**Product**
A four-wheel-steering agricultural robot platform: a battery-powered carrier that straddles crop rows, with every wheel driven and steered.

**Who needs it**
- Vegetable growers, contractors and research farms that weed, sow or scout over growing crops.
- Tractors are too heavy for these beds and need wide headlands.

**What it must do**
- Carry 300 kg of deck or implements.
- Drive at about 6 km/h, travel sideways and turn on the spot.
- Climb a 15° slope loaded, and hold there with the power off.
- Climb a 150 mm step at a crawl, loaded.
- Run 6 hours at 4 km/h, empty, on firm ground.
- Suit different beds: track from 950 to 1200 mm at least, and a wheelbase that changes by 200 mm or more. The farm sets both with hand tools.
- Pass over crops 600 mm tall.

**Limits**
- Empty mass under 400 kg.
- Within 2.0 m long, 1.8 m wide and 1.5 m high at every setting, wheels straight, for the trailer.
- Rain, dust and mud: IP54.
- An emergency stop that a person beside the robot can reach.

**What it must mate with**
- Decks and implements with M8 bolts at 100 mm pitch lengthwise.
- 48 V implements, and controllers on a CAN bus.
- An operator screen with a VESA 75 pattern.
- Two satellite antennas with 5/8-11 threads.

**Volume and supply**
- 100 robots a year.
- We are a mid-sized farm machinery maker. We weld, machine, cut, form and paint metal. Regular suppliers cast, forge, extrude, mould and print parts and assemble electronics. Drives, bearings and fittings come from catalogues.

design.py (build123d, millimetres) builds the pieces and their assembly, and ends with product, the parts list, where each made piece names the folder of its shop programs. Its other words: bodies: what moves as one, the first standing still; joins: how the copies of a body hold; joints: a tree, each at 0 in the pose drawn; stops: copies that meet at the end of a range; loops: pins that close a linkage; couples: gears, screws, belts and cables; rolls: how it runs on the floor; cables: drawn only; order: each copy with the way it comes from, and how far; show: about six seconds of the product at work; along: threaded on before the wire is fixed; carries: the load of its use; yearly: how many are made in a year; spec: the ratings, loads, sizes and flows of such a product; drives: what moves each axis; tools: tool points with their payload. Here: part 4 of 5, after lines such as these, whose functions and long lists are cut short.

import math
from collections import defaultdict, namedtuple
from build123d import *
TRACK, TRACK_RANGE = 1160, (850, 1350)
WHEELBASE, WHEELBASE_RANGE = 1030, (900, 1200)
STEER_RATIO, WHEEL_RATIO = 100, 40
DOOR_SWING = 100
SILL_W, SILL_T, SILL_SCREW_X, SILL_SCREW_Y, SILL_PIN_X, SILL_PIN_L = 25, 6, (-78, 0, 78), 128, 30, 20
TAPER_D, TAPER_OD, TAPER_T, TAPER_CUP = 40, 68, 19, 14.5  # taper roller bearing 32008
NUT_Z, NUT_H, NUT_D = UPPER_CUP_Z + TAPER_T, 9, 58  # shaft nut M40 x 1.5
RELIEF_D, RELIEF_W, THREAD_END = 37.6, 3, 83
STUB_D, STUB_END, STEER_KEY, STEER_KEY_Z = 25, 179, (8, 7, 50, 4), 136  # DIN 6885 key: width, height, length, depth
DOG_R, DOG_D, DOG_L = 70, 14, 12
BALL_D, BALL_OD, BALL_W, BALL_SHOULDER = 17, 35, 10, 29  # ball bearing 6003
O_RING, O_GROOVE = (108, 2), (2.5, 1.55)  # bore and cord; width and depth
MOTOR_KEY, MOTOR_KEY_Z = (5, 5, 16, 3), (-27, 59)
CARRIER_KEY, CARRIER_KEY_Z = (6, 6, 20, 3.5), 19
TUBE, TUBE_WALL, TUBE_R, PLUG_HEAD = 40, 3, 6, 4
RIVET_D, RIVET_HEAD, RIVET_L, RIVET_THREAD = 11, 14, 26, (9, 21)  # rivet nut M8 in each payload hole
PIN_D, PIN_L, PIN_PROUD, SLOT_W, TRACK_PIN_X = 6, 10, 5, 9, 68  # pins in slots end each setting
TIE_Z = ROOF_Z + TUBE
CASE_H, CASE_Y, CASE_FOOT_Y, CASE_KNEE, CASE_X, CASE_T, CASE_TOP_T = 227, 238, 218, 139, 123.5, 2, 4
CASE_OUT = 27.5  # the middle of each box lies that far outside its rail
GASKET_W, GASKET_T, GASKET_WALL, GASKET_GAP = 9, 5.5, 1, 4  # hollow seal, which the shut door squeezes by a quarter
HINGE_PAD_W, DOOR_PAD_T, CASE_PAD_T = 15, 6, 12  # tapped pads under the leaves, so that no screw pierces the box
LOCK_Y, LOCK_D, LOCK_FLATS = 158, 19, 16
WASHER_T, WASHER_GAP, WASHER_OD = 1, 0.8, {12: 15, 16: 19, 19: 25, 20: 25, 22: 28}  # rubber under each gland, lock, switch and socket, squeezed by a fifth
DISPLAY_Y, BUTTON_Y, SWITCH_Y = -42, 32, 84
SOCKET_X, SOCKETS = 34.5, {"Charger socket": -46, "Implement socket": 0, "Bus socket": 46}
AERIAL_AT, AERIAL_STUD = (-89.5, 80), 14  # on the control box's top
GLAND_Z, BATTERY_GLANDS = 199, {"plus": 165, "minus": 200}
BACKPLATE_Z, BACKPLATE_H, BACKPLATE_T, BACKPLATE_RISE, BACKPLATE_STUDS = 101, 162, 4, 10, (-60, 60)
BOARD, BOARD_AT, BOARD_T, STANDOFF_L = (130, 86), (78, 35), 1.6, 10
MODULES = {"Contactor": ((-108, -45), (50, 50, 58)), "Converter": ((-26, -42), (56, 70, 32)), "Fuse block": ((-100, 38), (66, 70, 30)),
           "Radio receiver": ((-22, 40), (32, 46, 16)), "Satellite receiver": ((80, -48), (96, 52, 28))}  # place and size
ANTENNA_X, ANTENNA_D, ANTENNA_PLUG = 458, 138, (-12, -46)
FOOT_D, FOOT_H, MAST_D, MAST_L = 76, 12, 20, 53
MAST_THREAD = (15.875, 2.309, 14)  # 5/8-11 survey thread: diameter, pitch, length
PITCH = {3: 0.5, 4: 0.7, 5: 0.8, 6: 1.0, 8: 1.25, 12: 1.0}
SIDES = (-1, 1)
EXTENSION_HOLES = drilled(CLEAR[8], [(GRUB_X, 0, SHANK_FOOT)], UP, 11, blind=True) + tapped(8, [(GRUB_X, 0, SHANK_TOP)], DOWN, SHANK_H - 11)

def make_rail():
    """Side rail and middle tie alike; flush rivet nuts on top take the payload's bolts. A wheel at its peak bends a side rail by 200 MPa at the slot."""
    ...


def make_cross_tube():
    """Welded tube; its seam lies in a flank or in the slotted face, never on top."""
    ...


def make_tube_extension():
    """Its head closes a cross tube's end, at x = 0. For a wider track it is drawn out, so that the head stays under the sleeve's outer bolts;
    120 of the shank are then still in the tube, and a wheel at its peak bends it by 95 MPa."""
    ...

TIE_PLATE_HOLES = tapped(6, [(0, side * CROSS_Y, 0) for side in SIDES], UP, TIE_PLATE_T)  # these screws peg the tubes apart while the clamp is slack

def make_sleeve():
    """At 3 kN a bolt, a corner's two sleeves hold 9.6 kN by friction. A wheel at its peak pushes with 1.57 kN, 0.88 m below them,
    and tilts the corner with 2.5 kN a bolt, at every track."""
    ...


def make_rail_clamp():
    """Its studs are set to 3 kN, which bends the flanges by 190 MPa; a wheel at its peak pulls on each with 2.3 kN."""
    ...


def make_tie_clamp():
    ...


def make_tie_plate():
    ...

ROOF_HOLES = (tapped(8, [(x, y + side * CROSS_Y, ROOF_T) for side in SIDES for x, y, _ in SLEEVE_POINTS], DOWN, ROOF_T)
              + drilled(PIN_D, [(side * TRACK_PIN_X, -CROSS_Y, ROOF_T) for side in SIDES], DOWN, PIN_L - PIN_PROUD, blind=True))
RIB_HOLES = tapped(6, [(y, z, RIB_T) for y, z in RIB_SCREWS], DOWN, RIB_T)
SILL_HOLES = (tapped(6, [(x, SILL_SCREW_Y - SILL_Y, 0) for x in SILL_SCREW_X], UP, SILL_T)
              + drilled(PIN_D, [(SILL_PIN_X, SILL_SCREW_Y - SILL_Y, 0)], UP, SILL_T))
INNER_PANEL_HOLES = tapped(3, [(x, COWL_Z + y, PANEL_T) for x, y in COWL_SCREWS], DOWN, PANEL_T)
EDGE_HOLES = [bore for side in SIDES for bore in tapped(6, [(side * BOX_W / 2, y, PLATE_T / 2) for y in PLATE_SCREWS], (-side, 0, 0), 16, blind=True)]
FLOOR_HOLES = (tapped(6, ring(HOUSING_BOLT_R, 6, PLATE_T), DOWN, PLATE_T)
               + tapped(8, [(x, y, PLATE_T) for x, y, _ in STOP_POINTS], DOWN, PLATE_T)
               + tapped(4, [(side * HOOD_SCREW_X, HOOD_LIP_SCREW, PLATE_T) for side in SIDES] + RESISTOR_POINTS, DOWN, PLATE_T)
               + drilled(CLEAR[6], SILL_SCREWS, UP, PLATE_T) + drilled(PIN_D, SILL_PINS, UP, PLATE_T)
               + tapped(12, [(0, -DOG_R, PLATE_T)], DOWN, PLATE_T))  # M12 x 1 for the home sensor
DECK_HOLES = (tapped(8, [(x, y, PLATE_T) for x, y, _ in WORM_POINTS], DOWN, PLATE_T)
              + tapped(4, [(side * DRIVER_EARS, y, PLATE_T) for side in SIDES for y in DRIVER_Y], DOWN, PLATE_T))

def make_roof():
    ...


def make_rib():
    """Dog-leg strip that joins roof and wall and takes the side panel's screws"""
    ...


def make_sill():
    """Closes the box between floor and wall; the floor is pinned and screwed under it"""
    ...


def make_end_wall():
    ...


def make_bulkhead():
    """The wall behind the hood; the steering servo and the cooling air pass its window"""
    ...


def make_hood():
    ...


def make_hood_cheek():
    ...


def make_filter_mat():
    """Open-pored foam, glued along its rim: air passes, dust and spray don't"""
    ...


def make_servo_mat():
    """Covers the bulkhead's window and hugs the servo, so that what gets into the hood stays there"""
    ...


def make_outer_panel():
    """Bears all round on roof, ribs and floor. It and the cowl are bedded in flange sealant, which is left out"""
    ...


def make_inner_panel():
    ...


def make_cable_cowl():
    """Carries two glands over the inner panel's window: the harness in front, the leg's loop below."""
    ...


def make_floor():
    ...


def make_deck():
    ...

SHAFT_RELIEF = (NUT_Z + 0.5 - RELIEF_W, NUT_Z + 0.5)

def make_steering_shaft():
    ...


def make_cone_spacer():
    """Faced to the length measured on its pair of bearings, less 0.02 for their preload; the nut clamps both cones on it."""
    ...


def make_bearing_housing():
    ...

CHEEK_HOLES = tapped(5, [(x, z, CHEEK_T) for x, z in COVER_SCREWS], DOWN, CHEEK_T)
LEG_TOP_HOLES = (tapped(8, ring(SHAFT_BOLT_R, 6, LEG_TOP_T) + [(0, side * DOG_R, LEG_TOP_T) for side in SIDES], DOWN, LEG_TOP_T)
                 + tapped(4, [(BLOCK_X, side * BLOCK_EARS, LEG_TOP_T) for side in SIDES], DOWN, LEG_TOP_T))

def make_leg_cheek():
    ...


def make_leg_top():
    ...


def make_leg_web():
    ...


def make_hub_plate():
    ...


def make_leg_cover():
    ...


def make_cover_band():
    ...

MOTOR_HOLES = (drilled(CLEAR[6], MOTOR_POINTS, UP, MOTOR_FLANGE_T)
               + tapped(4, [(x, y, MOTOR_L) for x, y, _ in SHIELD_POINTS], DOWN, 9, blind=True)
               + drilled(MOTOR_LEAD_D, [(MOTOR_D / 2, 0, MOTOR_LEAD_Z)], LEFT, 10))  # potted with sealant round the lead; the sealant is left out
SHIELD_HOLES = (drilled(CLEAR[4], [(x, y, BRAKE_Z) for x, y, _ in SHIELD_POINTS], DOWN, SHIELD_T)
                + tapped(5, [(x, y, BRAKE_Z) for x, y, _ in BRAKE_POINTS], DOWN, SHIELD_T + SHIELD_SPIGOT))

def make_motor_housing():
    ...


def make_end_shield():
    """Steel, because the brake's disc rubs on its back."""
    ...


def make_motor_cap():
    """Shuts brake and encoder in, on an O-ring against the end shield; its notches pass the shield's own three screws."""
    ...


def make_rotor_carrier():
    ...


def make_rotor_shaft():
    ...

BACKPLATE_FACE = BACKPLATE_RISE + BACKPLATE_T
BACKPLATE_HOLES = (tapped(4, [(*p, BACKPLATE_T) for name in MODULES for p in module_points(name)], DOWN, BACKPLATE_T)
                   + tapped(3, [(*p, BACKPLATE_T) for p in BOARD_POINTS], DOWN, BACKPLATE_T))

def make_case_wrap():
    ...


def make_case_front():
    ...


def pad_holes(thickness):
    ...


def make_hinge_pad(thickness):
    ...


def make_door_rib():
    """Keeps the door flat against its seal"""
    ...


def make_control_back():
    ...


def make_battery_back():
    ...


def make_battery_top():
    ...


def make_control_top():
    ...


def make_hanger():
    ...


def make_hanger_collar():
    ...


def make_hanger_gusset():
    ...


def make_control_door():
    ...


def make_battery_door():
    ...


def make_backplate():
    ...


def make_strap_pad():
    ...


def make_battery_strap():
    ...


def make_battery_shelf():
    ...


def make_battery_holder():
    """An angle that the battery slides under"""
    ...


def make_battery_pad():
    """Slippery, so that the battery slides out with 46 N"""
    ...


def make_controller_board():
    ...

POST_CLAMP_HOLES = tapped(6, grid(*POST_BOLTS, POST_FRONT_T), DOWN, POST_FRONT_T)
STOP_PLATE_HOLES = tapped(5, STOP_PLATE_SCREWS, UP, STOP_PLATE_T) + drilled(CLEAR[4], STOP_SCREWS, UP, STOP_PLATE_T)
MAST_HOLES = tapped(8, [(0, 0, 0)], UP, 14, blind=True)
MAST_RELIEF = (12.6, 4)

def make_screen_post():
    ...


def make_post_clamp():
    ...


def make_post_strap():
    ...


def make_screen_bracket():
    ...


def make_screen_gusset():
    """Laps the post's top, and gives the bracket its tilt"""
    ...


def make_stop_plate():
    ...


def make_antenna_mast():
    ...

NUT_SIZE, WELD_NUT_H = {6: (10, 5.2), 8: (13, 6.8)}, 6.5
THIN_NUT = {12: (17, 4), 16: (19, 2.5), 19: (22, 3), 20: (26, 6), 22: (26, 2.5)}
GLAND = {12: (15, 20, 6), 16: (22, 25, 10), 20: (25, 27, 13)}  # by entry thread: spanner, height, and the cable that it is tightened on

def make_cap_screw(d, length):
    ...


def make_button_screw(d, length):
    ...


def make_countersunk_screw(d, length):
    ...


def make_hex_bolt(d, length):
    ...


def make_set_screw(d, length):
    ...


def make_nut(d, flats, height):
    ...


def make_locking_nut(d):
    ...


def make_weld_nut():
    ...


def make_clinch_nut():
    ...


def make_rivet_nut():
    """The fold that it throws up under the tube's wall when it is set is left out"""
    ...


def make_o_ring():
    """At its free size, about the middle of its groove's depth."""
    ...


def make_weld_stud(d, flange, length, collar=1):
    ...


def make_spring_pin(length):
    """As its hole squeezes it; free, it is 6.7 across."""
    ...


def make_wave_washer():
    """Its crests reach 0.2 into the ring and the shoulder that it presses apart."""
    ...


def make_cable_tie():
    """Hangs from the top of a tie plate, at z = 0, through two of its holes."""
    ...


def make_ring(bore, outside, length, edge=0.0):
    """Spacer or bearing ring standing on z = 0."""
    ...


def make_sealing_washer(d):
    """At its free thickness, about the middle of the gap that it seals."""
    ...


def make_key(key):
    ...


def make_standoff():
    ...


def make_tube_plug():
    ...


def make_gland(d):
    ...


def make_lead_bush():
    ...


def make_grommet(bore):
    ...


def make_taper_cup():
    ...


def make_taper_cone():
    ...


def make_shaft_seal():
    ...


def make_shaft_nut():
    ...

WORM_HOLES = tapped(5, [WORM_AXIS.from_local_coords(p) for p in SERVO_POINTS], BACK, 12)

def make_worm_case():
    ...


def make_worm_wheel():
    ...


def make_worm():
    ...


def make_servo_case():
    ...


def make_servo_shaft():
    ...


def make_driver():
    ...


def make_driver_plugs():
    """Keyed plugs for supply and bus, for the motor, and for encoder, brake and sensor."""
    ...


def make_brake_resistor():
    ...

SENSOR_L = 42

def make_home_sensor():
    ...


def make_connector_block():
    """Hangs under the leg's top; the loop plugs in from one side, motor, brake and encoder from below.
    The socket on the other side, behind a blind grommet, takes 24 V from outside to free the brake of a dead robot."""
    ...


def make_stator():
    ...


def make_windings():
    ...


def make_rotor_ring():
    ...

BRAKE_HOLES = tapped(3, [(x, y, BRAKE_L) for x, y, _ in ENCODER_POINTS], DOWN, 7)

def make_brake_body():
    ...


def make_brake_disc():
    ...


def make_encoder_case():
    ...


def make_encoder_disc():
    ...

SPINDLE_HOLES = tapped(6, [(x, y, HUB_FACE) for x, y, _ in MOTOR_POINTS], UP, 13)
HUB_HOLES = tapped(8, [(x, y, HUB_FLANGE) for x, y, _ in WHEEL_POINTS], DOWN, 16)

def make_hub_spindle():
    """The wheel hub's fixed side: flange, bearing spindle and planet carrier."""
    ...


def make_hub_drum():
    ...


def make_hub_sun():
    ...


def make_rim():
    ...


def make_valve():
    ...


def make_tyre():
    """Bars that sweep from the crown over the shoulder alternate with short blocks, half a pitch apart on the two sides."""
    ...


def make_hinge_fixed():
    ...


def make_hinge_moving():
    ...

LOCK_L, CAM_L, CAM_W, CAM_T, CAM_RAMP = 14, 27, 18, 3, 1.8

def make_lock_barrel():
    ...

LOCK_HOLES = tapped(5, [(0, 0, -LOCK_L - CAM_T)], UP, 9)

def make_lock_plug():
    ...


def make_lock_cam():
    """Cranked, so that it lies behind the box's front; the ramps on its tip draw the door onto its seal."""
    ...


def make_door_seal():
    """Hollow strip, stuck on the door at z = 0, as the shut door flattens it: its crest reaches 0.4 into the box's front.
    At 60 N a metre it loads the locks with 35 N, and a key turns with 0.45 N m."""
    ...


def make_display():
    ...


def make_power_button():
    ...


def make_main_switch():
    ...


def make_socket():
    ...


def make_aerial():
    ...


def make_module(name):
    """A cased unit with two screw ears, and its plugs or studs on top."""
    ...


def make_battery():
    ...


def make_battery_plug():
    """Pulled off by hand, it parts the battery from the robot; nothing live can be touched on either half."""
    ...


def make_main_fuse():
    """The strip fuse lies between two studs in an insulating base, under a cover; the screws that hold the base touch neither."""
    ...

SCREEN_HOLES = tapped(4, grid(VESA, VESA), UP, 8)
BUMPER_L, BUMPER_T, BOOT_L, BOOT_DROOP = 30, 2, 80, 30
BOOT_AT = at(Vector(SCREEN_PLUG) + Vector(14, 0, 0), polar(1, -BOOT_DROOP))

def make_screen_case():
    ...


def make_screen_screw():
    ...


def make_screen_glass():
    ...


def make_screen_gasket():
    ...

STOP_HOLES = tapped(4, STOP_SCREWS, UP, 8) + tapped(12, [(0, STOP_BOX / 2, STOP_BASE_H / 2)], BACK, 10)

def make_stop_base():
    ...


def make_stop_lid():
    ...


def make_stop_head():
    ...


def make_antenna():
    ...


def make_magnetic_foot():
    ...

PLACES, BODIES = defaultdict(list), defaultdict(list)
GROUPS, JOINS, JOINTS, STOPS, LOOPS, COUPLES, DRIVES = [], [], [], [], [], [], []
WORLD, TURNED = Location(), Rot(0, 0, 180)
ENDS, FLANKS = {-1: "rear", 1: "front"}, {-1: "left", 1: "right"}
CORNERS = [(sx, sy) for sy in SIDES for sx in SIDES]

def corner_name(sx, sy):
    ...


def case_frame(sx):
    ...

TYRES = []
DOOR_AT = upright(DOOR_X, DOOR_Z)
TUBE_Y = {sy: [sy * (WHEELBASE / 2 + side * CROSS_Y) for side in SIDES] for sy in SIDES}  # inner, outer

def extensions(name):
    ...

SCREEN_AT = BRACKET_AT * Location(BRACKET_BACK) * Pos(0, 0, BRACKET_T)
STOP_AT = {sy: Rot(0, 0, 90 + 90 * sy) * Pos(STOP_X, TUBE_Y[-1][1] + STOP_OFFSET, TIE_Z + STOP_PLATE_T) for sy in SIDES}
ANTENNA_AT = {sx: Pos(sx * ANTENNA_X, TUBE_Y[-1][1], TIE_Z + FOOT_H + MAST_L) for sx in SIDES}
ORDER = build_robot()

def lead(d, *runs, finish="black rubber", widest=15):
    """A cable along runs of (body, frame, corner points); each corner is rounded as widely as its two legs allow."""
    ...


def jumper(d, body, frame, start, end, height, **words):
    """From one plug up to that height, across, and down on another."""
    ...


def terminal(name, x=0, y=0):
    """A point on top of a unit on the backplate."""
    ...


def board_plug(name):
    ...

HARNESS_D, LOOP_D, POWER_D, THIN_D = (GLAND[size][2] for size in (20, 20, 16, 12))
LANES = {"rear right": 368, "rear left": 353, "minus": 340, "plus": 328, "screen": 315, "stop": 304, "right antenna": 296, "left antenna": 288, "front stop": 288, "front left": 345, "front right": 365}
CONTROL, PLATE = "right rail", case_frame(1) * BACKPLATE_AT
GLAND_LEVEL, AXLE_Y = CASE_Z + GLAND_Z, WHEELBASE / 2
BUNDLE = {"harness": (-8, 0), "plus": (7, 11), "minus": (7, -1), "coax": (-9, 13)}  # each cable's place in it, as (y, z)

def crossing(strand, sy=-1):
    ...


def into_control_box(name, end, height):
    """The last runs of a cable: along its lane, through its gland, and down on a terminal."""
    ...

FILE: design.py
def battery_lead(name, start, end, drop):
    """From the main fuse or the minus plug across the robot, to the contactor or the fuse block's return bar."""
    gland, y, lane = BATTERY_GLANDS[name], BUNDLE[name][0] - AXLE_Y, CASE_X + 100 + 2 * drop
    return lead(POWER_D, ("left rail", case_frame(-1), [start, *[(x, gland, GLAND_Z) for x in (start[0], start[0] - 33, -CASE_X - GLAND[16][1], -lane)]]),
                ("rear beam", WORLD, [(lane - TRACK / 2 - CASE_OUT, y, 836 - drop), *crossing(name), (LANES[name], y, 824 - drop)]),
                *into_control_box(name, end, 140))


def accessory_cables():
    beam, rear = "rear beam", TUBE_Y[-1][1]
    drop = 26 - AXLE_Y
    screen = lead(HARNESS_D, (beam, SCREEN_AT * BOOT_AT, [(0, 0, BOOT_L), (0, 0, BOOT_L + 50)]), (beam, WORLD, [(330, -505, 1050), (372, drop, 972), (335, drop, 900), (LANES["screen"], drop, 815)]),
                  *into_control_box("screen", board_plug("screen"), 100))
    gland = Vector(STOP_HOLES[-1].at)
    mouth = [gland + Vector(0, y, 0) for y in (-11, GLAND[12][1], 44)]
    stops = [lead(THIN_D, (beam, STOP_AT[-1], mouth), (beam, WORLD, [(LANES["stop"], drop + 12, 835)]), *into_control_box("stop", board_plug("stop"), 86)),
             lead(THIN_D, ("front beam", STOP_AT[1], mouth),
                  ("front beam", WORLD, [(-306, 477, 838), (-262, 478, 836), (-215, 503, 841), *crossing("coax", 1)[1:], (LANES["front stop"], 486, 838)]),
                  *into_control_box("front stop", board_plug("front stop"), 62))]
    coax = []
    for sx, course in ((-1, [(-470, -644, 800), (-400, -560, 772), *crossing("coax"), (LANES["left antenna"], -524, 830)]),
                       (1, [(446, -644, 882), (321, -644, 850), (255, -620, 805), (300, -570, 750), (LANES["right antenna"], -470, 820)])):
        name = f"{FLANKS[sx]} antenna"
        coax.append(lead(THIN_D, (name, ANTENNA_AT[sx], [(*ANTENNA_PLUG, 2), (*ANTENNA_PLUG, -20)]), (beam, WORLD, course),
                         *into_control_box(name, terminal("Satellite receiver", -24 * sx), 112 + 7 * sx)))
    return [screen, *stops, *coax]


def control_box_cables():
    def wire(d, start, end, height, finish="black rubber"):
        return jumper(d, CONTROL, PLATE, start, end, height, finish=finish)

    feed = terminal("Converter", -21, -20)
    wires = [wire(8, terminal("Contactor", 12.5), terminal("Fuse block", 22, -30), 108, "red rubber"),
             wire(5, terminal("Contactor", -12.5), terminal("Fuse block", -22, 30), 98, "red rubber"),
             wire(5, terminal("Fuse block", 22, 30), terminal("Converter", -21, 20), 64),
             wire(5, terminal("Converter", 21, 20), board_plug("supply"), 66),
             wire(4, board_plug("coil"), (*terminal("Contactor", 0, 16)[:2], BACKPLATE_FACE + MODULES["Contactor"][1][2]), 92),
             wire(5, board_plug("bus"), terminal("Fuse block", 28, 0), 74, "violet rubber"),
             wire(4, board_plug("radio"), terminal("Radio receiver", 8), 54),
             wire(4, board_plug("satellite"), (*terminal("Satellite receiver", 0, 18)[:2], BACKPLATE_FACE + MODULES["Satellite receiver"][1][2]), 58)]
    door = case_frame(1) * DOOR_AT
    on_door = [(terminal("Converter", -21, -10), DISPLAY_Y, 26), (board_plug("door"), BUTTON_Y, 26), (terminal("Fuse block", -29, 24), SWITCH_Y - 4, 34), (feed, SWITCH_Y + 4, 34)]
    for k, (start, y, depth) in enumerate(on_door):
        wires.append(lead(4, (CONTROL, PLATE, [start, (*start[:2], 140), (-110, 5 * k - 72, 145), (-168, 5 * k - 72, 205)]),  # slack for the open door
                          ("control door", door, [(-160, 5 * k + 42, -24), (-100, 5 * k + 42, -46), (y, 0, -54), (y, 0, WASHER_GAP - depth)])))
    for y, end in zip(SOCKETS.values(), (terminal("Fuse block", -29, -22), terminal("Fuse block", -28, 0), board_plug("implement"))):
        x, z = SOCKET_X + CASE_X - CASE_T, CASE_H + WASHER_GAP - BACKPLATE_Z - 20
        wires.append(lead(6, (CONTROL, PLATE, [(y, z, x), (y, z - 24, x - 1), (*end[:2], 126), end])))
    x, z = AERIAL_AT[0] + CASE_X - CASE_T, CASE_H + WASHER_GAP - BACKPLATE_Z - AERIAL_STUD
    modem = (*terminal("Satellite receiver", 12, 18)[:2], BACKPLATE_FACE + MODULES["Satellite receiver"][1][2])
    for side, end in zip(SIDES, (terminal("Radio receiver", -8), modem)):
        y = AERIAL_AT[1] + 3 * side
        wires.append(lead(3, (CONTROL, PLATE, [(y, z, x), (y, z - 22, x), (y, z - 26, 76), (*end[:2], 76), end]), widest=4))
    return wires


if __name__ == "__main__":
    assembly = Compound(children=[
        *[place * piece for piece in [make_rail()] for place in PLACES["Rail"]],  # Rail
        *[place * piece for piece in [make_cross_tube()] for place in PLACES["Cross tube"]],  # Cross tube
        *[place * piece for piece in [make_tube_extension()] for place in PLACES["Tube extension"]],  # Tube extension
        *[place * piece for piece in [make_sleeve()] for place in PLACES["Sleeve"]],  # Sleeve
        *[place * piece for piece in [make_rail_clamp()] for place in PLACES["Rail clamp"]],  # Rail clamp
        *[place * piece for piece in [make_tie_clamp()] for place in PLACES["Tie clamp"]],  # Tie clamp
        *[place * piece for piece in [make_tie_plate()] for place in PLACES["Tie plate"]],  # Tie plate
        *[place * piece for piece in [make_roof()] for place in PLACES["Roof"]],  # Roof
        *[place * piece for piece in [make_rib()] for place in PLACES["Rib"]],  # Rib
        *[place * piece for piece in [make_sill()] for place in PLACES["Sill"]],  # Sill
        *[place * piece for piece in [make_end_wall()] for place in PLACES["End wall"]],  # End wall
        *[place * piece for piece in [make_bulkhead()] for place in PLACES["Bulkhead"]],  # Bulkhead
        *[place * piece for piece in [make_hood()] for place in PLACES["Hood"]],  # Hood
        *[place * piece for piece in [make_hood_cheek()] for place in PLACES["Hood cheek"]],  # Hood cheek
        *[place * piece for piece in [make_filter_mat()] for place in PLACES["Filter mat"]],  # Filter mat
        *[place * piece for piece in [make_servo_mat()] for place in PLACES["Servo mat"]],  # Servo mat
        *[place * piece for piece in [make_outer_panel()] for place in PLACES["Outer panel"]],  # Outer panel
        *[place * piece for piece in [make_inner_panel()] for place in PLACES["Inner panel"]],  # Inner panel
        *[place * piece for piece in [make_cable_cowl()] for place in PLACES["Cable cowl"]],  # Cable cowl
        *[place * piece for piece in [make_floor()] for place in PLACES["Floor"]],  # Floor
        *[place * piece for piece in [make_deck()] for place in PLACES["Deck"]],  # Deck
        *[place * piece for piece in [make_steering_shaft()] for place in PLACES["Steering shaft"]],  # Steering shaft
        *[place * piece for piece in [make_cone_spacer()] for place in PLACES["Cone spacer"]],  # Cone spacer
        *[place * piece for piece in [make_bearing_housing()] for place in PLACES["Bearing housing"]],  # Bearing housing
        *[place * piece for piece in [make_leg_cheek()] for place in PLACES["Leg cheek"]],  # Leg cheek
        *[place * piece for piece in [make_leg_top()] for place in PLACES["Leg top"]],  # Leg top
        *[place * piece for piece in [make_leg_web()] for place in PLACES["Leg web"]],  # Leg web
        *[place * piece for piece in [make_hub_plate()] for place in PLACES["Hub plate"]],  # Hub plate
        *[place * piece for piece in [make_leg_cover()] for place in PLACES["Leg cover"]],  # Leg cover
        *[place * piece for piece in [make_cover_band()] for place in PLACES["Cover band"]],  # Cover band
        *[place * piece for piece in [make_motor_housing()] for place in PLACES["Motor housing"]],  # Motor housing
        *[place * piece for piece in [make_end_shield()] for place in PLACES["End shield"]],  # End shield
        *[place * piece for piece in [make_motor_cap()] for place in PLACES["Motor cap"]],  # Motor cap
        *[place * piece for piece in [make_rotor_carrier()] for place in PLACES["Rotor carrier"]],  # Rotor carrier
        *[place * piece for piece in [make_rotor_shaft()] for place in PLACES["Rotor shaft"]],  # Rotor shaft
        *[place * piece for piece in [make_case_wrap()] for place in PLACES["Case wrap"]],  # Case wrap
        *[place * piece for piece in [make_case_front()] for place in PLACES["Case front"]],  # Case front
        *[place * piece for piece in [make_hinge_pad(CASE_PAD_T)] for place in PLACES["Case hinge pad"]],  # Case hinge pad
        *[place * piece for piece in [make_control_back()] for place in PLACES["Control back"]],  # Control back
        *[place * piece for piece in [make_battery_back()] for place in PLACES["Battery back"]],  # Battery back
        *[place * piece for piece in [make_control_top()] for place in PLACES["Control top"]],  # Control top
        *[place * piece for piece in [make_battery_top()] for place in PLACES["Battery top"]],  # Battery top
        *[place * piece for piece in [make_hanger()] for place in PLACES["Hanger"]],  # Hanger
        *[place * piece for piece in [make_hanger_collar()] for place in PLACES["Hanger collar"]],  # Hanger collar
        *[place * piece for piece in [make_hanger_gusset()] for place in PLACES["Hanger gusset"]],  # Hanger gusset
        *[place * piece for piece in [make_control_door()] for place in PLACES["Control door"]],  # Control door
        *[place * piece for piece in [make_battery_door()] for place in PLACES["Battery door"]],  # Battery door
        *[place * piece for piece in [make_door_rib()] for place in PLACES["Door rib"]],  # Door rib
        *[place * piece for piece in [make_hinge_pad(DOOR_PAD_T)] for place in PLACES["Door hinge pad"]],  # Door hinge pad
        *[place * piece for piece in [make_backplate()] for place in PLACES["Backplate"]],  # Backplate
        *[place * piece for piece in [make_battery_strap()] for place in PLACES["Battery strap"]],  # Battery strap
        *[place * piece for piece in [make_strap_pad()] for place in PLACES["Strap pad"]],  # Strap pad
        *[place * piece for piece in [make_battery_shelf()] for place in PLACES["Battery shelf"]],  # Battery shelf
        *[place * piece for piece in [make_battery_holder()] for place in PLACES["Battery holder"]],  # Battery holder
        *[place * piece for piece in [make_battery_pad()] for place in PLACES["Battery pad"]],  # Battery pad
        *[place * piece for piece in [make_controller_board()] for place in PLACES["Controller board"]],  # Controller board
        *[place * piece for piece in [make_screen_post()] for place in PLACES["Screen post"]],  # Screen post
        *[place * piece for piece in [make_post_clamp()] for place in PLACES["Post clamp"]],  # Post clamp
        *[place * piece for piece in [make_post_strap()] for place in PLACES["Post strap"]],  # Post strap
        *[place * piece for piece in [make_screen_bracket()] for place in PLACES["Screen bracket"]],  # Screen bracket
        *[place * piece for piece in [make_screen_gusset()] for place in PLACES["Screen gusset"]],  # Screen gusset
        *[place * piece for piece in [make_stop_plate()] for place in PLACES["Stop plate"]],  # Stop plate
        *[place * piece for piece in [make_antenna_mast()] for place in PLACES["Antenna mast"]],  # Antenna mast
        *[place * piece for piece in [make_wave_washer()] for place in PLACES["Wave washer"]],  # Wave washer
        *[place * piece for piece in [make_o_ring()] for place in PLACES["O-ring"]],  # O-ring
        *[place * piece for piece in [make_door_seal()] for place in PLACES["Door seal"]],  # Door seal
        *[place * piece for piece in [make_rivet_nut()] for place in PLACES["Rivet nut M8"]],  # Rivet nut M8
        *[place * piece for piece in [make_weld_stud(8, 9, 20, 2.5)] for place in PLACES["Weld stud M8x20"]],  # Weld stud M8x20
        *[place * piece for piece in [make_weld_stud(6, 7.5, 16)] for place in PLACES["Weld stud M6x16"]],  # Weld stud M6x16
        *[place * piece for piece in [make_weld_stud(6, 7.5, 25)] for place in PLACES["Weld stud M6x25"]],  # Weld stud M6x25
        *[place * piece for piece in [make_weld_nut()] for place in PLACES["Weld nut M8"]],  # Weld nut M8
        *[place * piece for piece in [make_spring_pin(PIN_L)] for place in PLACES["Stop pin"]],  # Stop pin
        *[place * piece for piece in [make_spring_pin(SILL_PIN_L)] for place in PLACES["Locating pin"]],  # Locating pin
        *[place * piece for piece in [make_cable_tie()] for place in PLACES["Cable tie"]],  # Cable tie
        *[place * piece for piece in [make_ring(8.4, 14, BACKPLATE_RISE)] for place in PLACES["Backplate spacer"]],  # Backplate spacer
        *[place * piece for piece in [make_key(CARRIER_KEY)] for place in PLACES["Carrier key"]],  # Carrier key
        *[place * piece for piece in [make_tube_plug()] for place in PLACES["Square plug"]],  # Square plug
        *[place * piece for piece in [make_ring(8.4, DOG_D, DOG_L)] for place in PLACES["Stop sleeve"]],  # Stop sleeve
        *[place * piece for piece in [make_key(STEER_KEY)] for place in PLACES["Steering key"]],  # Steering key
        *[place * piece for piece in [make_key(MOTOR_KEY)] for place in PLACES["Motor key"]],  # Motor key
        *[place * piece for piece in [make_taper_cup()] for place in PLACES["Taper bearing cup"]],  # Taper bearing cup
        *[place * piece for piece in [make_taper_cone()] for place in PLACES["Taper bearing cone"]],  # Taper bearing cone
        *[place * piece for piece in [make_shaft_seal()] for place in PLACES["Shaft seal"]],  # Shaft seal
        *[place * piece for piece in [make_shaft_nut()] for place in PLACES["Shaft nut"]],  # Shaft nut
        *[place * piece for piece in [make_worm_case()] for place in PLACES["Worm reducer case"]],  # Worm reducer case
        *[place * piece for piece in [make_worm_wheel()] for place in PLACES["Worm wheel"]],  # Worm wheel
        *[place * piece for piece in [make_worm()] for place in PLACES["Worm"]],  # Worm
        *[place * piece for piece in [make_servo_case()] for place in PLACES["Servo case"]],  # Servo case
        *[place * piece for piece in [make_servo_shaft()] for place in PLACES["Servo shaft"]],  # Servo shaft
        *[place * piece for piece in [make_driver()] for place in PLACES["Wheel driver"]],  # Wheel driver
        *[place * piece for piece in [make_driver_plugs()] for place in PLACES["Wheel driver plugs"]],  # Wheel driver plugs
        *[place * piece for piece in [make_driver()] for place in PLACES["Steering driver"]],  # Steering driver
        *[place * piece for piece in [make_driver_plugs()] for place in PLACES["Steering driver plugs"]],  # Steering driver plugs
        *[place * piece for piece in [make_brake_resistor()] for place in PLACES["Brake resistor"]],  # Brake resistor
        *[place * piece for piece in [make_home_sensor()] for place in PLACES["Home sensor"]],  # Home sensor
        *[place * piece for piece in [make_nut(12, *THIN_NUT[12])] for place in PLACES["Sensor nut"]],  # Sensor nut
        *[place * piece for piece in [make_connector_block()] for place in PLACES["Connector block"]],  # Connector block
        *[place * piece for piece in [make_stator()] for place in PLACES["Stator stack"]],  # Stator stack
        *[place * piece for piece in [make_windings()] for place in PLACES["Stator windings"]],  # Stator windings
        *[place * piece for piece in [make_rotor_ring()] for place in PLACES["Rotor ring"]],  # Rotor ring
        *[place * piece for piece in [make_brake_body()] for place in PLACES["Brake body"]],  # Brake body
        *[place * piece for piece in [make_brake_disc()] for place in PLACES["Brake disc"]],  # Brake disc
        *[place * piece for piece in [make_encoder_case()] for place in PLACES["Encoder case"]],  # Encoder case
        *[place * piece for piece in [make_encoder_disc()] for place in PLACES["Encoder disc"]],  # Encoder disc
        *[place * piece for piece in [make_hub_spindle()] for place in PLACES["Wheel hub spindle"]],  # Wheel hub spindle
        *[place * piece for piece in [make_hub_drum()] for place in PLACES["Wheel hub drum"]],  # Wheel hub drum
        *[place * piece for piece in [make_hub_sun()] for place in PLACES["Wheel hub sun gear"]],  # Wheel hub sun gear
        *[place * piece for piece in [make_rim()] for place in PLACES["Rim"]],  # Rim
        *[place * piece for piece in [make_tyre()] for place in PLACES["Tyre"]],  # Tyre
        *[place * piece for piece in [make_valve()] for place in PLACES["Tyre valve"]],  # Tyre valve
        *[place * piece for piece in [make_grommet(LOOP_D)] for place in PLACES["Grommet"]],  # Grommet
        *[place * piece for piece in [make_grommet(0)] for place in PLACES["Blind grommet"]],  # Blind grommet
        *[place * piece for piece in [make_lead_bush()] for place in PLACES["Lead bush"]],  # Lead bush
        *[place * piece for piece in [make_gland(20)] for place in PLACES["Gland M20"]],  # Gland M20
        *[place * piece for piece in [make_gland(20)] for place in PLACES["Loop gland"]],  # Loop gland
        *[place * piece for piece in [make_gland(16)] for place in PLACES["Gland M16"]],  # Gland M16
        *[place * piece for piece in [make_gland(12)] for place in PLACES["Gland M12"]],  # Gland M12
        *[place * piece for piece in [make_nut(20, *THIN_NUT[20])] for place in PLACES["Gland nut M20"]],  # Gland nut M20
        *[place * piece for piece in [make_nut(16, *THIN_NUT[16])] for place in PLACES["Gland nut M16"]],  # Gland nut M16
        *[place * piece for piece in [make_nut(12, *THIN_NUT[12])] for place in PLACES["Gland nut M12"]],  # Gland nut M12
        *[place * piece for piece in [make_nut(22, *THIN_NUT[22])] for place in PLACES["Panel nut M22"]],  # Panel nut M22
        *[place * piece for piece in [make_nut(16, *THIN_NUT[16])] for place in PLACES["Panel nut M16"]],  # Panel nut M16
        *[place * piece for piece in [make_nut(LOCK_D, *THIN_NUT[LOCK_D])] for place in PLACES["Lock nut"]],  # Lock nut
        *[place * piece for piece in [make_hinge_fixed()] for place in PLACES["Hinge fixed leaf"]],  # Hinge fixed leaf
        *[place * piece for piece in [make_hinge_moving()] for place in PLACES["Hinge moving leaf"]],  # Hinge moving leaf
        *[place * piece for piece in [make_lock_barrel()] for place in PLACES["Control lock barrel"]],  # Control lock barrel
        *[place * piece for piece in [make_lock_plug()] for place in PLACES["Control lock plug"]],  # Control lock plug
        *[place * piece for piece in [make_lock_barrel()] for place in PLACES["Battery lock barrel"]],  # Battery lock barrel
        *[place * piece for piece in [make_lock_plug()] for place in PLACES["Battery lock plug"]],  # Battery lock plug
        *[place * piece for piece in [make_lock_cam()] for place in PLACES["Lock cam"]],  # Lock cam
        *[place * piece for piece in [make_display()] for place in PLACES["Charge display"]],  # Charge display
        *[place * piece for piece in [make_power_button()] for place in PLACES["Power button"]],  # Power button

        *[place * piece for piece in [make_main_switch()] for place in PLACES["Main switch"]],  # Main switch
        *[place * piece for piece in [make_socket()] for place in PLACES["Charger socket"]],  # Charger socket
        *[place * piece for piece in [make_socket()] for place in PLACES["Implement socket"]],  # Implement socket
        *[place * piece for piece in [make_socket()] for place in PLACES["Bus socket"]],  # Bus socket
        *[place * piece for piece in [make_aerial()] for place in PLACES["Aerial"]],  # Aerial
        *[place * piece for piece in [make_module("Contactor")] for place in PLACES["Contactor"]],  # Contactor
        *[place * piece for piece in [make_module("Converter")] for place in PLACES["Converter"]],  # Converter
        *[place * piece for piece in [make_module("Fuse block")] for place in PLACES["Fuse block"]],  # Fuse block
        *[place * piece for piece in [make_module("Radio receiver")] for place in PLACES["Radio receiver"]],  # Radio receiver
        *[place * piece for piece in [make_module("Satellite receiver")] for place in PLACES["Satellite receiver"]],  # Satellite receiver
        *[place * piece for piece in [make_standoff()] for place in PLACES["Standoff"]],  # Standoff
        *[place * piece for piece in [make_battery()] for place in PLACES["Battery"]],  # Battery
        *[place * piece for piece in [make_battery_plug()] for place in PLACES["Plus plug"]],  # Plus plug
        *[place * piece for piece in [make_battery_plug()] for place in PLACES["Minus plug"]],  # Minus plug
        *[place * piece for piece in [make_main_fuse()] for place in PLACES["Main fuse"]],  # Main fuse
        *[place * piece for piece in [make_screen_case()] for place in PLACES["Screen case"]],  # Screen case
        *[place * piece for piece in [make_screen_gasket()] for place in PLACES["Screen gasket"]],  # Screen gasket
        *[place * piece for piece in [make_screen_glass()] for place in PLACES["Screen glass"]],  # Screen glass
        *[place * piece for piece in [make_screen_screw()] for place in PLACES["Screen screw"]],  # Screen screw
        *[place * piece for piece in [make_stop_base()] for place in PLACES["Stop base"]],  # Stop base
        *[place * piece for piece in [make_stop_lid()] for place in PLACES["Stop lid"]],  # Stop lid
        *[place * piece for piece in [make_stop_head()] for place in PLACES["Stop head"]],  # Stop head
        *[place * piece for piece in [make_antenna()] for place in PLACES["Antenna"]],  # Antenna
        *[place * piece for piece in [make_magnetic_foot()] for place in PLACES["Magnetic foot"]],  # Magnetic foot
        *[place * piece for piece in [make_ring(BALL_D, 22.8, BALL_W)] for place in PLACES["Ball bearing inner ring"]],  # Ball bearing inner ring
        *[place * piece for piece in [make_ring(23.3, BALL_OD, BALL_W, 0.3)] for place in PLACES["Ball bearing outer ring"]],  # Ball bearing outer ring
        *[place * piece for piece in [make_hex_bolt(6, 50)] for place in PLACES["Bolt M6x50"]],  # Bolt M6x50
        *[place * piece for piece in [make_hex_bolt(8, 16)] for place in PLACES["Bolt M8x16"]],  # Bolt M8x16
        *[place * piece for piece in [make_hex_bolt(8, 20)] for place in PLACES["Bolt M8x20"]],  # Bolt M8x20
        *[place * piece for piece in [make_hex_bolt(8, 60)] for place in PLACES["Bolt M8x60"]],  # Bolt M8x60
        *[place * piece for piece in [make_button_screw(3, 6)] for place in PLACES["Button screw M3x6"]],  # Button screw M3x6
        *[place * piece for piece in [make_button_screw(4, 8)] for place in PLACES["Button screw M4x8"]],  # Button screw M4x8
        *[place * piece for piece in [make_button_screw(5, 8)] for place in PLACES["Button screw M5x8"]],  # Button screw M5x8
        *[place * piece for piece in [make_button_screw(6, 16)] for place in PLACES["Button screw M6x16"]],  # Button screw M6x16
        *[place * piece for piece in [make_cap_screw(3, 6)] for place in PLACES["Cap screw M3x6"]],  # Cap screw M3x6
        *[place * piece for piece in [make_cap_screw(4, 10)] for place in PLACES["Cap screw M4x10"]],  # Cap screw M4x10
        *[place * piece for piece in [make_cap_screw(4, 12)] for place in PLACES["Cap screw M4x12"]],  # Cap screw M4x12
        *[place * piece for piece in [make_cap_screw(4, 16)] for place in PLACES["Cap screw M4x16"]],  # Cap screw M4x16
        *[place * piece for piece in [make_cap_screw(4, 8)] for place in PLACES["Cap screw M4x8"]],  # Cap screw M4x8
        *[place * piece for piece in [make_cap_screw(5, 16)] for place in PLACES["Cap screw M5x16"]],  # Cap screw M5x16
        *[place * piece for piece in [make_cap_screw(5, 50)] for place in PLACES["Cap screw M5x50"]],  # Cap screw M5x50
        *[place * piece for piece in [make_cap_screw(6, 110)] for place in PLACES["Cap screw M6x110"]],  # Cap screw M6x110
        *[place * piece for piece in [make_cap_screw(6, 20)] for place in PLACES["Cap screw M6x20"]],  # Cap screw M6x20
        *[place * piece for piece in [make_cap_screw(6, 30)] for place in PLACES["Cap screw M6x30"]],  # Cap screw M6x30
        *[place * piece for piece in [make_cap_screw(8, 20)] for place in PLACES["Cap screw M8x20"]],  # Cap screw M8x20
        *[place * piece for piece in [make_cap_screw(8, 25)] for place in PLACES["Cap screw M8x25"]],  # Cap screw M8x25
        *[place * piece for piece in [make_clinch_nut()] for place in PLACES["Clinch nut M4"]],  # Clinch nut M4
        *[place * piece for piece in [make_countersunk_screw(4, 10)] for place in PLACES["Countersunk screw M4x10"]],  # Countersunk screw M4x10
        *[place * piece for piece in [make_countersunk_screw(4, 16)] for place in PLACES["Countersunk screw M4x16"]],  # Countersunk screw M4x16
        *[place * piece for piece in [make_countersunk_screw(5, 50)] for place in PLACES["Countersunk screw M5x50"]],  # Countersunk screw M5x50
        *[place * piece for piece in [make_countersunk_screw(6, 20)] for place in PLACES["Countersunk screw M6x20"]],  # Countersunk screw M6x20
        *[place * piece for piece in [make_locking_nut(6)] for place in PLACES["Locking nut M6"]],  # Locking nut M6
        *[place * piece for piece in [make_locking_nut(8)] for place in PLACES["Locking nut M8"]],  # Locking nut M8
        *[place * piece for piece in [make_nut(8, *NUT_SIZE[8])] for place in PLACES["Nut M8"]],  # Nut M8
        *[place * piece for piece in [make_sealing_washer(12)] for place in PLACES["Sealing washer 12"]],  # Sealing washer 12
        *[place * piece for piece in [make_sealing_washer(16)] for place in PLACES["Sealing washer 16"]],  # Sealing washer 16
        *[place * piece for piece in [make_sealing_washer(19)] for place in PLACES["Sealing washer 19"]],  # Sealing washer 19
        *[place * piece for piece in [make_sealing_washer(20)] for place in PLACES["Sealing washer 20"]],  # Sealing washer 20
        *[place * piece for piece in [make_sealing_washer(22)] for place in PLACES["Sealing washer 22"]],  # Sealing washer 22
        *[place * piece for piece in [make_set_screw(8, 20)] for place in PLACES["Set screw M8x20"]],  # Set screw M8x20
    ])

BLUE, WHITE, BLACK, ZINC = "#1e3a9c paint", "white paint", "black plastic", "zinc steel"
STEEL, SHEET, SHAFT_STEEL, ALUMINIUM = "mild steel S235", "steel DC01", "steel C45", "aluminium 6061-T6"


def made(name, material, finish, *bores, threads=()):
    return {name: {"folder": name.lower().replace(" ", "_"), "material": material, "finish": finish, "threads": [*female(*bores), *threads]}}


def bought(name, sold_as, material, finish, grams, threads=(), **words):
    return {name: {"bought": sold_as, "material": material, "finish": finish, "grams": grams, "threads": list(threads), **words}}


def female(*tables, pitch=None):
    return [{"male": False, "d": b.d, "pitch": pitch or PITCH[b.d], "from": [round(v, 3) for v in b.at], "to": [round(v, 3) for v in Vector(b.at) + Vector(b.along) * b.depth]}
            for table in tables for b in table if b.tap]


def thread(male, d, pitch, start, end):
    return [{"male": male, "d": d, "pitch": pitch, "from": [0, 0, start], "to": [0, 0, end]}]


def panel_nut(name, d, pitch, material, finish, grams):
    flats, height = THIN_NUT[d]
    return bought(name, f"thin hexagon nut M{d} x {pitch}, {flats} across flats, {height} high, {material}", material, finish, grams, thread(False, d, pitch, 0, height))


STANDARDS = {"Cap screw": "ISO4762", "Button screw": "ISO7380", "Countersunk screw": "ISO10642", "Bolt": "ISO4017", "Set screw": "ISO4026", "Nut": "ISO4032",
             "Locking nut": "ISO7040"}
TAPER = "taper roller bearing 32008, 40 x 68 x 19"
FRAMELESS = "frameless torque motor 115 x 25, bore 72, 4.3 N m, 12 N m peak, Hall sensors, 48 V, windings in parallel for 2600 rpm"
BRAKE = "spring-applied brake 5 N m, 24 V 25 W, bore 14, 103 x 42.8"
ENCODER = "magnetic kit encoder 38 x 7, bore 8, 1024 lines, 5 V"
WHEEL_HUB = f"planetary wheel hub reducer {WHEEL_RATIO}:1, 300 N m, 600 N m peak, 5 kN radial, sealed"
REDUCER = f"worm gear reducer size 50, {STEER_RATIO}:1, 55 N m, 120 N m peak, hollow shaft 25, for a 60 mm servo flange"
SERVO = "servo motor 48 V 400 W, 1.27 N m, 3.8 N m peak, 3000 rpm, 60 mm flange, absolute encoder, IP65"
WHEEL_DRIVER = "servo driver 48 V, 40 A, 80 A peak, supply current limit, CAN, safe torque off, brake chopper, brake output that halves its voltage to hold"
STEERING_DRIVER = "servo driver 48 V, 15 A, 35 A peak, supply current limit, CAN with a terminator switch, safe torque off, home input"
WHEEL = "pneumatic wheel 510 x 110, lugged tyre on a 12 inch steel rim, 320 kg"
HINGE = f"stop hinge 36 x 40 for a surface door, stops at {DOOR_SWING} degrees"
LOCK = "cam lock 19 x 14, cam 27, offset 5, keyed alike, IP65"
SCREEN_UNIT = "touch screen terminal 10.1 inch, 24 V 12 W, IP65, VESA 75"
STOP_UNIT = "emergency stop station 68 x 68, 40 mm head, 2 NC, padlock guard"
TIES = ["Rail-1", "Rail-2"]
STEERED = {corner_name(sx, sy): (sx, sy) for sx, sy in CORNERS}


def steer(angle):
    return {f"{name} steering": round(angle(sx, sy), 1) for name, (sx, sy) in STEERED.items()}


def ackermann(radius):
    """All four wheels point square to one centre, which lies that far to the left."""
    return steer(lambda sx, sy: math.degrees(math.atan(sy * WHEELBASE / 2 / (radius + sx * TRACK / 2))))


def draw_out(travel):
    return {joint: travel for name in STEERED for joint in extensions(name)}


def widen(travel):
    """Set by hand, never by the drives: with its clamps slack and its wheel jacked clear, each corner is pushed along at the sleeves."""
    return {f"{name} track": travel for name in STEERED}


def lengthen(travel):
    """Set by hand in the same way: both axles move apart, and the lengthwise tubes stay in the middle."""
    return dict.fromkeys(["rear wheelbase", "front wheelbase", "right tie", "left rail", "right rail"], travel)


product = {
    "name": "Four-wheel-drive, four-wheel-steering field carrier",
    "yearly": 100,
    "pieces": {
        **made("Rail", "structural steel S355", WHITE),
        **made("Cross tube", STEEL, WHITE),
        **made("Tube extension", ALUMINIUM, WHITE, EXTENSION_HOLES),
        **made("Sleeve", STEEL, BLUE),
        **made("Rail clamp", STEEL, BLUE),
        **made("Tie clamp", STEEL, BLUE),
        **made("Tie plate", STEEL, WHITE, TIE_PLATE_HOLES),
        **made("Roof", STEEL, BLUE, ROOF_HOLES),
        **made("Rib", STEEL, BLUE, RIB_HOLES),
        **made("Sill", STEEL, BLUE, SILL_HOLES),
        **made("End wall", SHEET, BLUE),
        **made("Bulkhead", SHEET, BLUE),
        **made("Hood", SHEET, BLUE),
        **made("Hood cheek", SHEET, BLUE),
        **made("Filter mat", "foam", "black foam"),
        **made("Servo mat", "foam", "black foam"),
        **made("Outer panel", STEEL, BLUE),
        **made("Inner panel", STEEL, BLUE, INNER_PANEL_HOLES),
        **made("Cable cowl", "ASA", "#1e3a9c plastic"),
        **made("Floor", ALUMINIUM, BLUE, FLOOR_HOLES, EDGE_HOLES),
        **made("Deck", ALUMINIUM, "aluminium", DECK_HOLES, EDGE_HOLES),
        **made("Steering shaft", SHAFT_STEEL, ZINC, threads=thread(True, TAPER_D, 1.5, THREAD_END, SHAFT_RELIEF[1])),
        **made("Cone spacer", SHAFT_STEEL, "steel"),
        **made("Bearing housing", SHAFT_STEEL, "blackened steel"),
        **made("Leg cheek", STEEL, WHITE, CHEEK_HOLES),
        **made("Leg top", STEEL, WHITE, LEG_TOP_HOLES),
        **made("Leg web", STEEL, WHITE),
        **made("Hub plate", STEEL, "black paint"),
        **made("Leg cover", SHEET, WHITE),
        **made("Cover band", SHEET, WHITE),
        **made("Motor housing", ALUMINIUM, "black anodised", MOTOR_HOLES),
        **made("End shield", SHAFT_STEEL, "blackened steel", SHIELD_HOLES),
        **made("Motor cap", ALUMINIUM, "black anodised"),
        **made("Rotor carrier", ALUMINIUM, "aluminium"),
        **made("Rotor shaft", SHAFT_STEEL, "steel"),
        **made("Case wrap", SHEET, BLUE),
        **made("Case front", SHEET, BLUE),
        **made("Case hinge pad", STEEL, BLUE, pad_holes(CASE_PAD_T)),
        **made("Control back", SHEET, BLUE),
        **made("Battery back", SHEET, BLUE),
        **made("Control top", STEEL, BLUE),
        **made("Battery top", STEEL, BLUE),
        **made("Hanger", STEEL, BLUE),
        **made("Hanger collar", STEEL, BLUE),
        **made("Hanger gusset", STEEL, BLUE),
        **made("Control door", SHEET, BLUE),
        **made("Battery door", SHEET, BLUE),
        **made("Door rib", STEEL, BLUE),
        **made("Door hinge pad", STEEL, BLUE, pad_holes(DOOR_PAD_T)),
        **made("Backplate", STEEL, ZINC, BACKPLATE_HOLES),
        **made("Battery strap", "galvanised steel DX51D", ZINC),
        **made("Strap pad", "foam", "black foam"),
        **made("Battery shelf", SHEET, BLUE),
        **made("Battery holder", "galvanised steel DX51D", ZINC),
        **made("Battery pad", "PET", "white plastic"),
        **made("Controller board", "FR4", "green"),
        **made("Screen post", STEEL, "#8b979e paint"),
        **made("Post clamp", STEEL, WHITE, POST_CLAMP_HOLES),
        **made("Post strap", STEEL, WHITE),
        **made("Screen bracket", STEEL, "#8b979e paint"),
        **made("Screen gusset", STEEL, "#8b979e paint"),
        **made("Stop plate", STEEL, WHITE, STOP_PLATE_HOLES),
        **made("Antenna mast", ALUMINIUM, "aluminium", MAST_HOLES, threads=thread(True, *MAST_THREAD[:2], MAST_L + MAST_THREAD[2], MAST_L + MAST_RELIEF[1])),
        **{name: {"bought": f"{standard} {name.split()[-1]}", "finish": ZINC} for kind, standard in STANDARDS.items() for name in PLACES if name.startswith(f"{kind} M")},
        "Ball bearing outer ring": {"bought": "BEARING 6003"},
        "Ball bearing inner ring": {"bought": "BEARING 6003"},
        "Clinch nut M4": {"bought": "CLINCH M4", "finish": ZINC},
        **bought("Wave washer", "wave spring washer for a 35 mm bearing, 34.6 x 29 x 0.4, 60 N", "spring steel", "bright steel", 0.9, flexible=True),
        "O-ring": {"bought": f"ORING {O_RING[0]}x{O_RING[1]}", "material": "rubber NBR", "finish": "black rubber"},
        **bought("Door seal", f"self-adhesive hollow D-profile seal {GASKET_W} x {GASKET_T}, EPDM sponge, 60 N a metre at a quarter's squeeze", "foam", "black foam", 16),
        **bought("Rivet nut M8", "closed blind rivet nut M8, countersunk head, for a wall of 1.5 to 4.5, steel", STEEL, ZINC, 9, thread(False, 8, 1.25, *[-z for z in RIVET_THREAD])),
        **bought("Weld stud M8x20", "drawn-arc weld stud M8 x 20, ISO 13918 RD, steel 4.8", STEEL, ZINC, 7, thread(True, 8, 1.25, 4, 20)),
        **bought("Weld stud M6x16", "weld stud M6 x 16, ISO 13918 PT, stainless A2", "stainless steel 304", "steel", 3, thread(True, 6, 1, 2, 16)),
        **bought("Weld stud M6x25", "weld stud M6 x 25, ISO 13918 PT, stainless A2", "stainless steel 304", "steel", 4.6, thread(True, 6, 1, 2, 25)),
        **bought("Weld nut M8", "hexagon weld nut DIN929 M8", STEEL, BLUE, 6, thread(False, 8, 1.25, WELD_NUT_H, -1.2)),
        **bought("Stop pin", "slotted spring pin ISO 8752 6 x 10, heavy duty", "spring steel", "oiled spring steel", 1.3),
        **bought("Locating pin", "slotted spring pin ISO 8752 6 x 20, heavy duty", "spring steel", "oiled spring steel", 2.6),
        **bought("Cable tie", "cable tie 7.6 x 200, weatherproof nylon", "pa6", BLACK, 3, flexible=True),
        **bought("Backplate spacer", "steel spacer sleeve 14 x 8.4 x 10", STEEL, ZINC, 8),
        **bought("Carrier key", "parallel key DIN6885 A 6 x 6 x 20, steel C45", SHAFT_STEEL, "steel", 5),
        **bought("Square plug", "ribbed plug for tube 40 x 40 x 3", "polyethylene", "white plastic", 9),
        **bought("Stop sleeve", "steel spacer sleeve 14 x 8.4 x 12", STEEL, ZINC, 9),
        **bought("Steering key", "parallel key DIN6885 A 8 x 7 x 50, steel C45", SHAFT_STEEL, "steel", 21),
        **bought("Motor key", "parallel key DIN6885 A 5 x 5 x 16, steel C45", SHAFT_STEEL, "steel", 3),
        **bought("Taper bearing cup", TAPER, "bearing steel 100Cr6", "ground steel", 89),
        **bought("Taper bearing cone", TAPER, "bearing steel 100Cr6", "ground steel", 181),
        **bought("Shaft seal", "rotary shaft seal 50 x 72 x 8, type AS, nbr", "rubber", "black rubber", 37),
        **bought("Shaft nut", "self-locking shaft nut M40 x 1.5 with face holes, 58 x 9", "steel", ZINC, 85, thread(False, TAPER_D, 1.5, 0, NUT_H)),
        **bought("Worm reducer case", REDUCER, "aluminium A380", "grey paint", 1900, female(WORM_HOLES)),
        **bought("Worm wheel", REDUCER, "phosphor bronze", "bronze", 1100),
        **bought("Worm", REDUCER, "case-hardening steel 16MnCr5", "ground steel", 500),
        **bought("Servo case", SERVO, "aluminium", "black paint", 1050),
        **bought("Servo shaft", SERVO, "steel", "steel", 350),
        **bought("Wheel driver", WHEEL_DRIVER, "aluminium", "black anodised", 570),
        **bought("Wheel driver plugs", WHEEL_DRIVER, "pa6", "green plastic", 30),
        **bought("Steering driver", STEERING_DRIVER, "aluminium", "black anodised", 520),
        **bought("Steering driver plugs", STEERING_DRIVER, "pa6", "green plastic", 30),
        **bought("Brake resistor", "aluminium-cased brake resistor 4.7 ohm, 200 W, 1 kW for 10 s, with thermal switch, IP54", "aluminium", "aluminium", 420),
        **bought("Home sensor", "inductive proximity sensor M12 x 1, 4 mm, 24 V", "brass", "nickel", 25, thread(True, 12, 1, 0, SENSOR_L)),
        **panel_nut("Sensor nut", 12, 1, "brass", "nickel", 4),
        **bought("Connector block", "sealed connector block with five keyed sockets, 60 V 50 A, 100 A peak, IP67", "pa6", BLACK, 120),
        **bought("Stator stack", FRAMELESS, "laminated silicon steel", "steel", 549),
        **bought("Stator windings", FRAMELESS, "copper, potted", "copper", 370),
        **bought("Rotor ring", FRAMELESS, "steel ring with neodymium magnets", "nickel", 367),
        **bought("Brake body", BRAKE, STEEL, ZINC, 1356, female(BRAKE_HOLES)),
        **bought("Brake disc", BRAKE, "steel hub, aluminium disc with linings", "black linings", 144),
        **bought("Encoder case", ENCODER, "pa6", BLACK, 15),
        **bought("Encoder disc", ENCODER, "aluminium", "aluminium", 5),
        **bought("Wheel hub spindle", WHEEL_HUB, "steel", "black paint", 3000, female(SPINDLE_HOLES)),
        **bought("Wheel hub drum", WHEEL_HUB, "steel", "black paint", 3300, female(HUB_HOLES)),
        **bought("Wheel hub sun gear", WHEEL_HUB, "case-hardening steel 16MnCr5", "steel", 200),
        **bought("Rim", WHEEL, "steel", "#dfe3ee paint", 3500),
        **bought("Tyre", WHEEL, "rubber", "black rubber", 4400),
        **bought("Tyre valve", WHEEL, "rubber", "black rubber", 8),
        **bought("Grommet", "push-in rubber bush for a 16 mm hole, bore 13", "rubber", "black rubber", 1.4, flexible=True),
        **bought("Blind grommet", "push-in rubber blank for a 16 mm hole", "rubber", "black rubber", 2, flexible=True),
        **bought("Lead bush", "push-in sealing bush for a 6 mm hole and a 4 mm lead, silicone, IP67", "silicone", "black rubber", 0.2, flexible=True),
        **bought("Gland M20", "nylon gland M20 x 1.5 with a long thread, for cable of 7 to 13 mm, IP68", "pa6", BLACK, 13, thread(True, 20, 1.5, 0, -9)),
        **bought("Loop gland", "nickel-plated brass gland M20 x 1.5 with a long thread, for screened cable of 9 to 14 mm, IP68", "brass", "nickel", 40, thread(True, 20, 1.5, 0, -9)),
        **bought("Gland M16", "nylon gland M16 x 1.5 with a long thread, for cable of 5 to 10 mm, IP68", "pa6", BLACK, 8, thread(True, 16, 1.5, 0, -9)),
        **bought("Gland M12", "nylon gland M12 x 1.5 with a long thread, for cable of 3.5 to 7 mm, IP68", "pa6", BLACK, 4, thread(True, 12, 1.5, 0, -9)),
        **{f"Sealing washer {d}": {"bought": f"flat sealing washer {d} x {outside} x {WASHER_T}, EPDM", "material": "rubber", "finish": "black rubber"} for d, outside in WASHER_OD.items()},
        **panel_nut("Gland nut M20", 20, 1.5, "pa6", BLACK, 2),
        **panel_nut("Gland nut M16", 16, 1.5, "pa6", BLACK, 1.5),
        **panel_nut("Gland nut M12", 12, 1.5, "pa6", BLACK, 1),
        **panel_nut("Panel nut M22", 22, 1, "brass", "nickel", 4),
        **panel_nut("Panel nut M16", 16, 1, "brass", "nickel", 2),
        **panel_nut("Lock nut", LOCK_D, 1, "steel", ZINC, 3),
        **bought("Hinge fixed leaf", HINGE, "zinc", "#d9dce2 paint", 42),
        **bought("Hinge moving leaf", HINGE, "zinc", "#d9dce2 paint", 28),
        **bought("Control lock barrel", LOCK, "zinc", "chrome", 16, thread(True, LOCK_D, 1, 0, -LOCK_L)),
        **bought("Control lock plug", LOCK, "zinc", "chrome", 14, female(LOCK_HOLES)),
        **bought("Battery lock barrel", LOCK + ", black", "zinc", "black paint", 16, thread(True, LOCK_D, 1, 0, -LOCK_L)),
        **bought("Battery lock plug", LOCK + ", black", "zinc", "black paint", 14, female(LOCK_HOLES)),
        **bought("Lock cam", "cranked cam 27 x 18 x 3 with lead-in ramps for a cam lock, 7 mm square", "steel", ZINC, 15),
        **bought("Charge display", "battery charge display 48 V for a 22 mm panel hole", "abs", BLACK, 30, thread(True, 22, 1, 0, -26)),
        **bought("Power button", "lit push button 16 mm, 24 V, IP65", "stainless steel 304", "steel", 18, thread(True, 16, 1, 0, -26)),
        **bought("Main switch", "rotary key switch 22 mm with a screwed cap, 60 V 10 A", "stainless steel 304", "steel", 60, thread(True, 22, 1, 0, -34)),
        **bought("Charger socket", "capped panel socket M22, 2 poles, key A, 60 V 25 A, IP67", "pa6", BLACK, 35, thread(True, 22, 1, 0, -20)),
        **bought("Implement socket", "capped panel socket M22, 3 poles, key B, 60 V 25 A, IP67", "pa6", BLACK, 35, thread(True, 22, 1, 0, -20)),
        **bought("Bus socket", "capped panel socket M22, 7 signal poles, key C, IP67", "pa6", BLACK, 35, thread(True, 22, 1, 0, -20)),
        **bought("Aerial", "puck aerial 54 for 2.4 GHz and 4G, two leads, M16 stud, IP67", "asa", BLACK, 70, thread(True, 16, 1, 0, -AERIAL_STUD)),
        **bought("Contactor", "sealed DC contactor 48 V 200 A with precharge and auxiliary contact, coil 24 V 4 W", "pa6", BLACK, 220),
        **bought("Converter", "DC converter 48 V to 24 V, 10 A", "aluminium", "aluminium", 260),
        **bought("Fuse block", "fuse block 58 V 200 A with return bar and bus terminals; switched fuses 4 x 40 A and 25 A, live fuses 2 x 10 A", "pa6", BLACK, 150),
        **bought("Radio receiver", "remote control receiver 2.4 GHz, 5 V, serial output, aerial socket", "abs", BLACK, 20),
        **bought("Satellite receiver", "RTK satellite receiver for two antennas, with 4G modem and tilt sensor, 24 V 5 W", "aluminium", "grey paint", 180),
        **bought("Standoff", "brass board pillar M3 x 10 with a 6 mm stud", "brass", "brass", 2.2,
                 thread(True, 3, 0.5, 0, -6) + thread(False, 3, 0.5, STANDOFF_L, STANDOFF_L - 6)),
        **bought("Battery", "lithium iron phosphate battery 48 V 40 Ah, 90 A, 180 A for 10 s, with protection board and thermistor, handle, touch-proof sockets", "abs", BLACK, 17000),
        **bought("Plus plug", "touch-proof battery plug, one pole, angled, 200 A, keyed for plus", "pa6", "orange plastic", 45),
        **bought("Minus plug", "touch-proof battery plug, one pole, angled, 200 A, keyed for minus", "pa6", BLACK, 45),
        **bought("Main fuse", "strip fuse 58 V 175 A in a covered holder with two insulated M8 studs", "pa6", BLACK, 110),
        **bought("Screen case", SCREEN_UNIT, "abs", BLACK, 1100, female(SCREEN_HOLES)),
        **bought("Screen gasket", SCREEN_UNIT, "foam", "black foam", 1),
        **bought("Screen glass", SCREEN_UNIT, "glass", "#4d5a60 plastic", 120),
        **bought("Screen screw", SCREEN_UNIT, "stainless steel 304", "steel", 0.5),
        **bought("Stop base", STOP_UNIT, "abs", "#aab9c4 plastic", 85, female(STOP_HOLES[:-1]) + female(STOP_HOLES[-1:], pitch=1.5)),
        **bought("Stop lid", STOP_UNIT, "abs", "yellow plastic", 70),
        **bought("Stop head", STOP_UNIT, "pa6", "red plastic", 14),
        **bought("Antenna", "survey satellite antenna 138, 5/8-11 thread, TNC, IP67", "asa", "white plastic", 380, thread(False, *MAST_THREAD[:2], 0, MAST_THREAD[2] + 3)),
        **bought("Magnetic foot", "magnetic foot 76 with an M8 stud, 400 N", "steel", "white paint", 210, thread(True, 8, 1.25, FOOT_H, FOOT_H + 10)),
    },
    "bodies": BODIES,
    "joins": JOINS,
    "joints": JOINTS,
    "stops": STOPS,
    "loops": LOOPS,
    "couples": COUPLES,
    "drives": DRIVES,
    "rolls": {"along": [0, 1, 0], "wheels": TYRES},
    "tools": [{"on": TIES[0], "at": [0, 0, TIE_Z + TUBE], "payload_kg": 300}],
    "carries": [{"on": TIES, "newtons": 2950}],
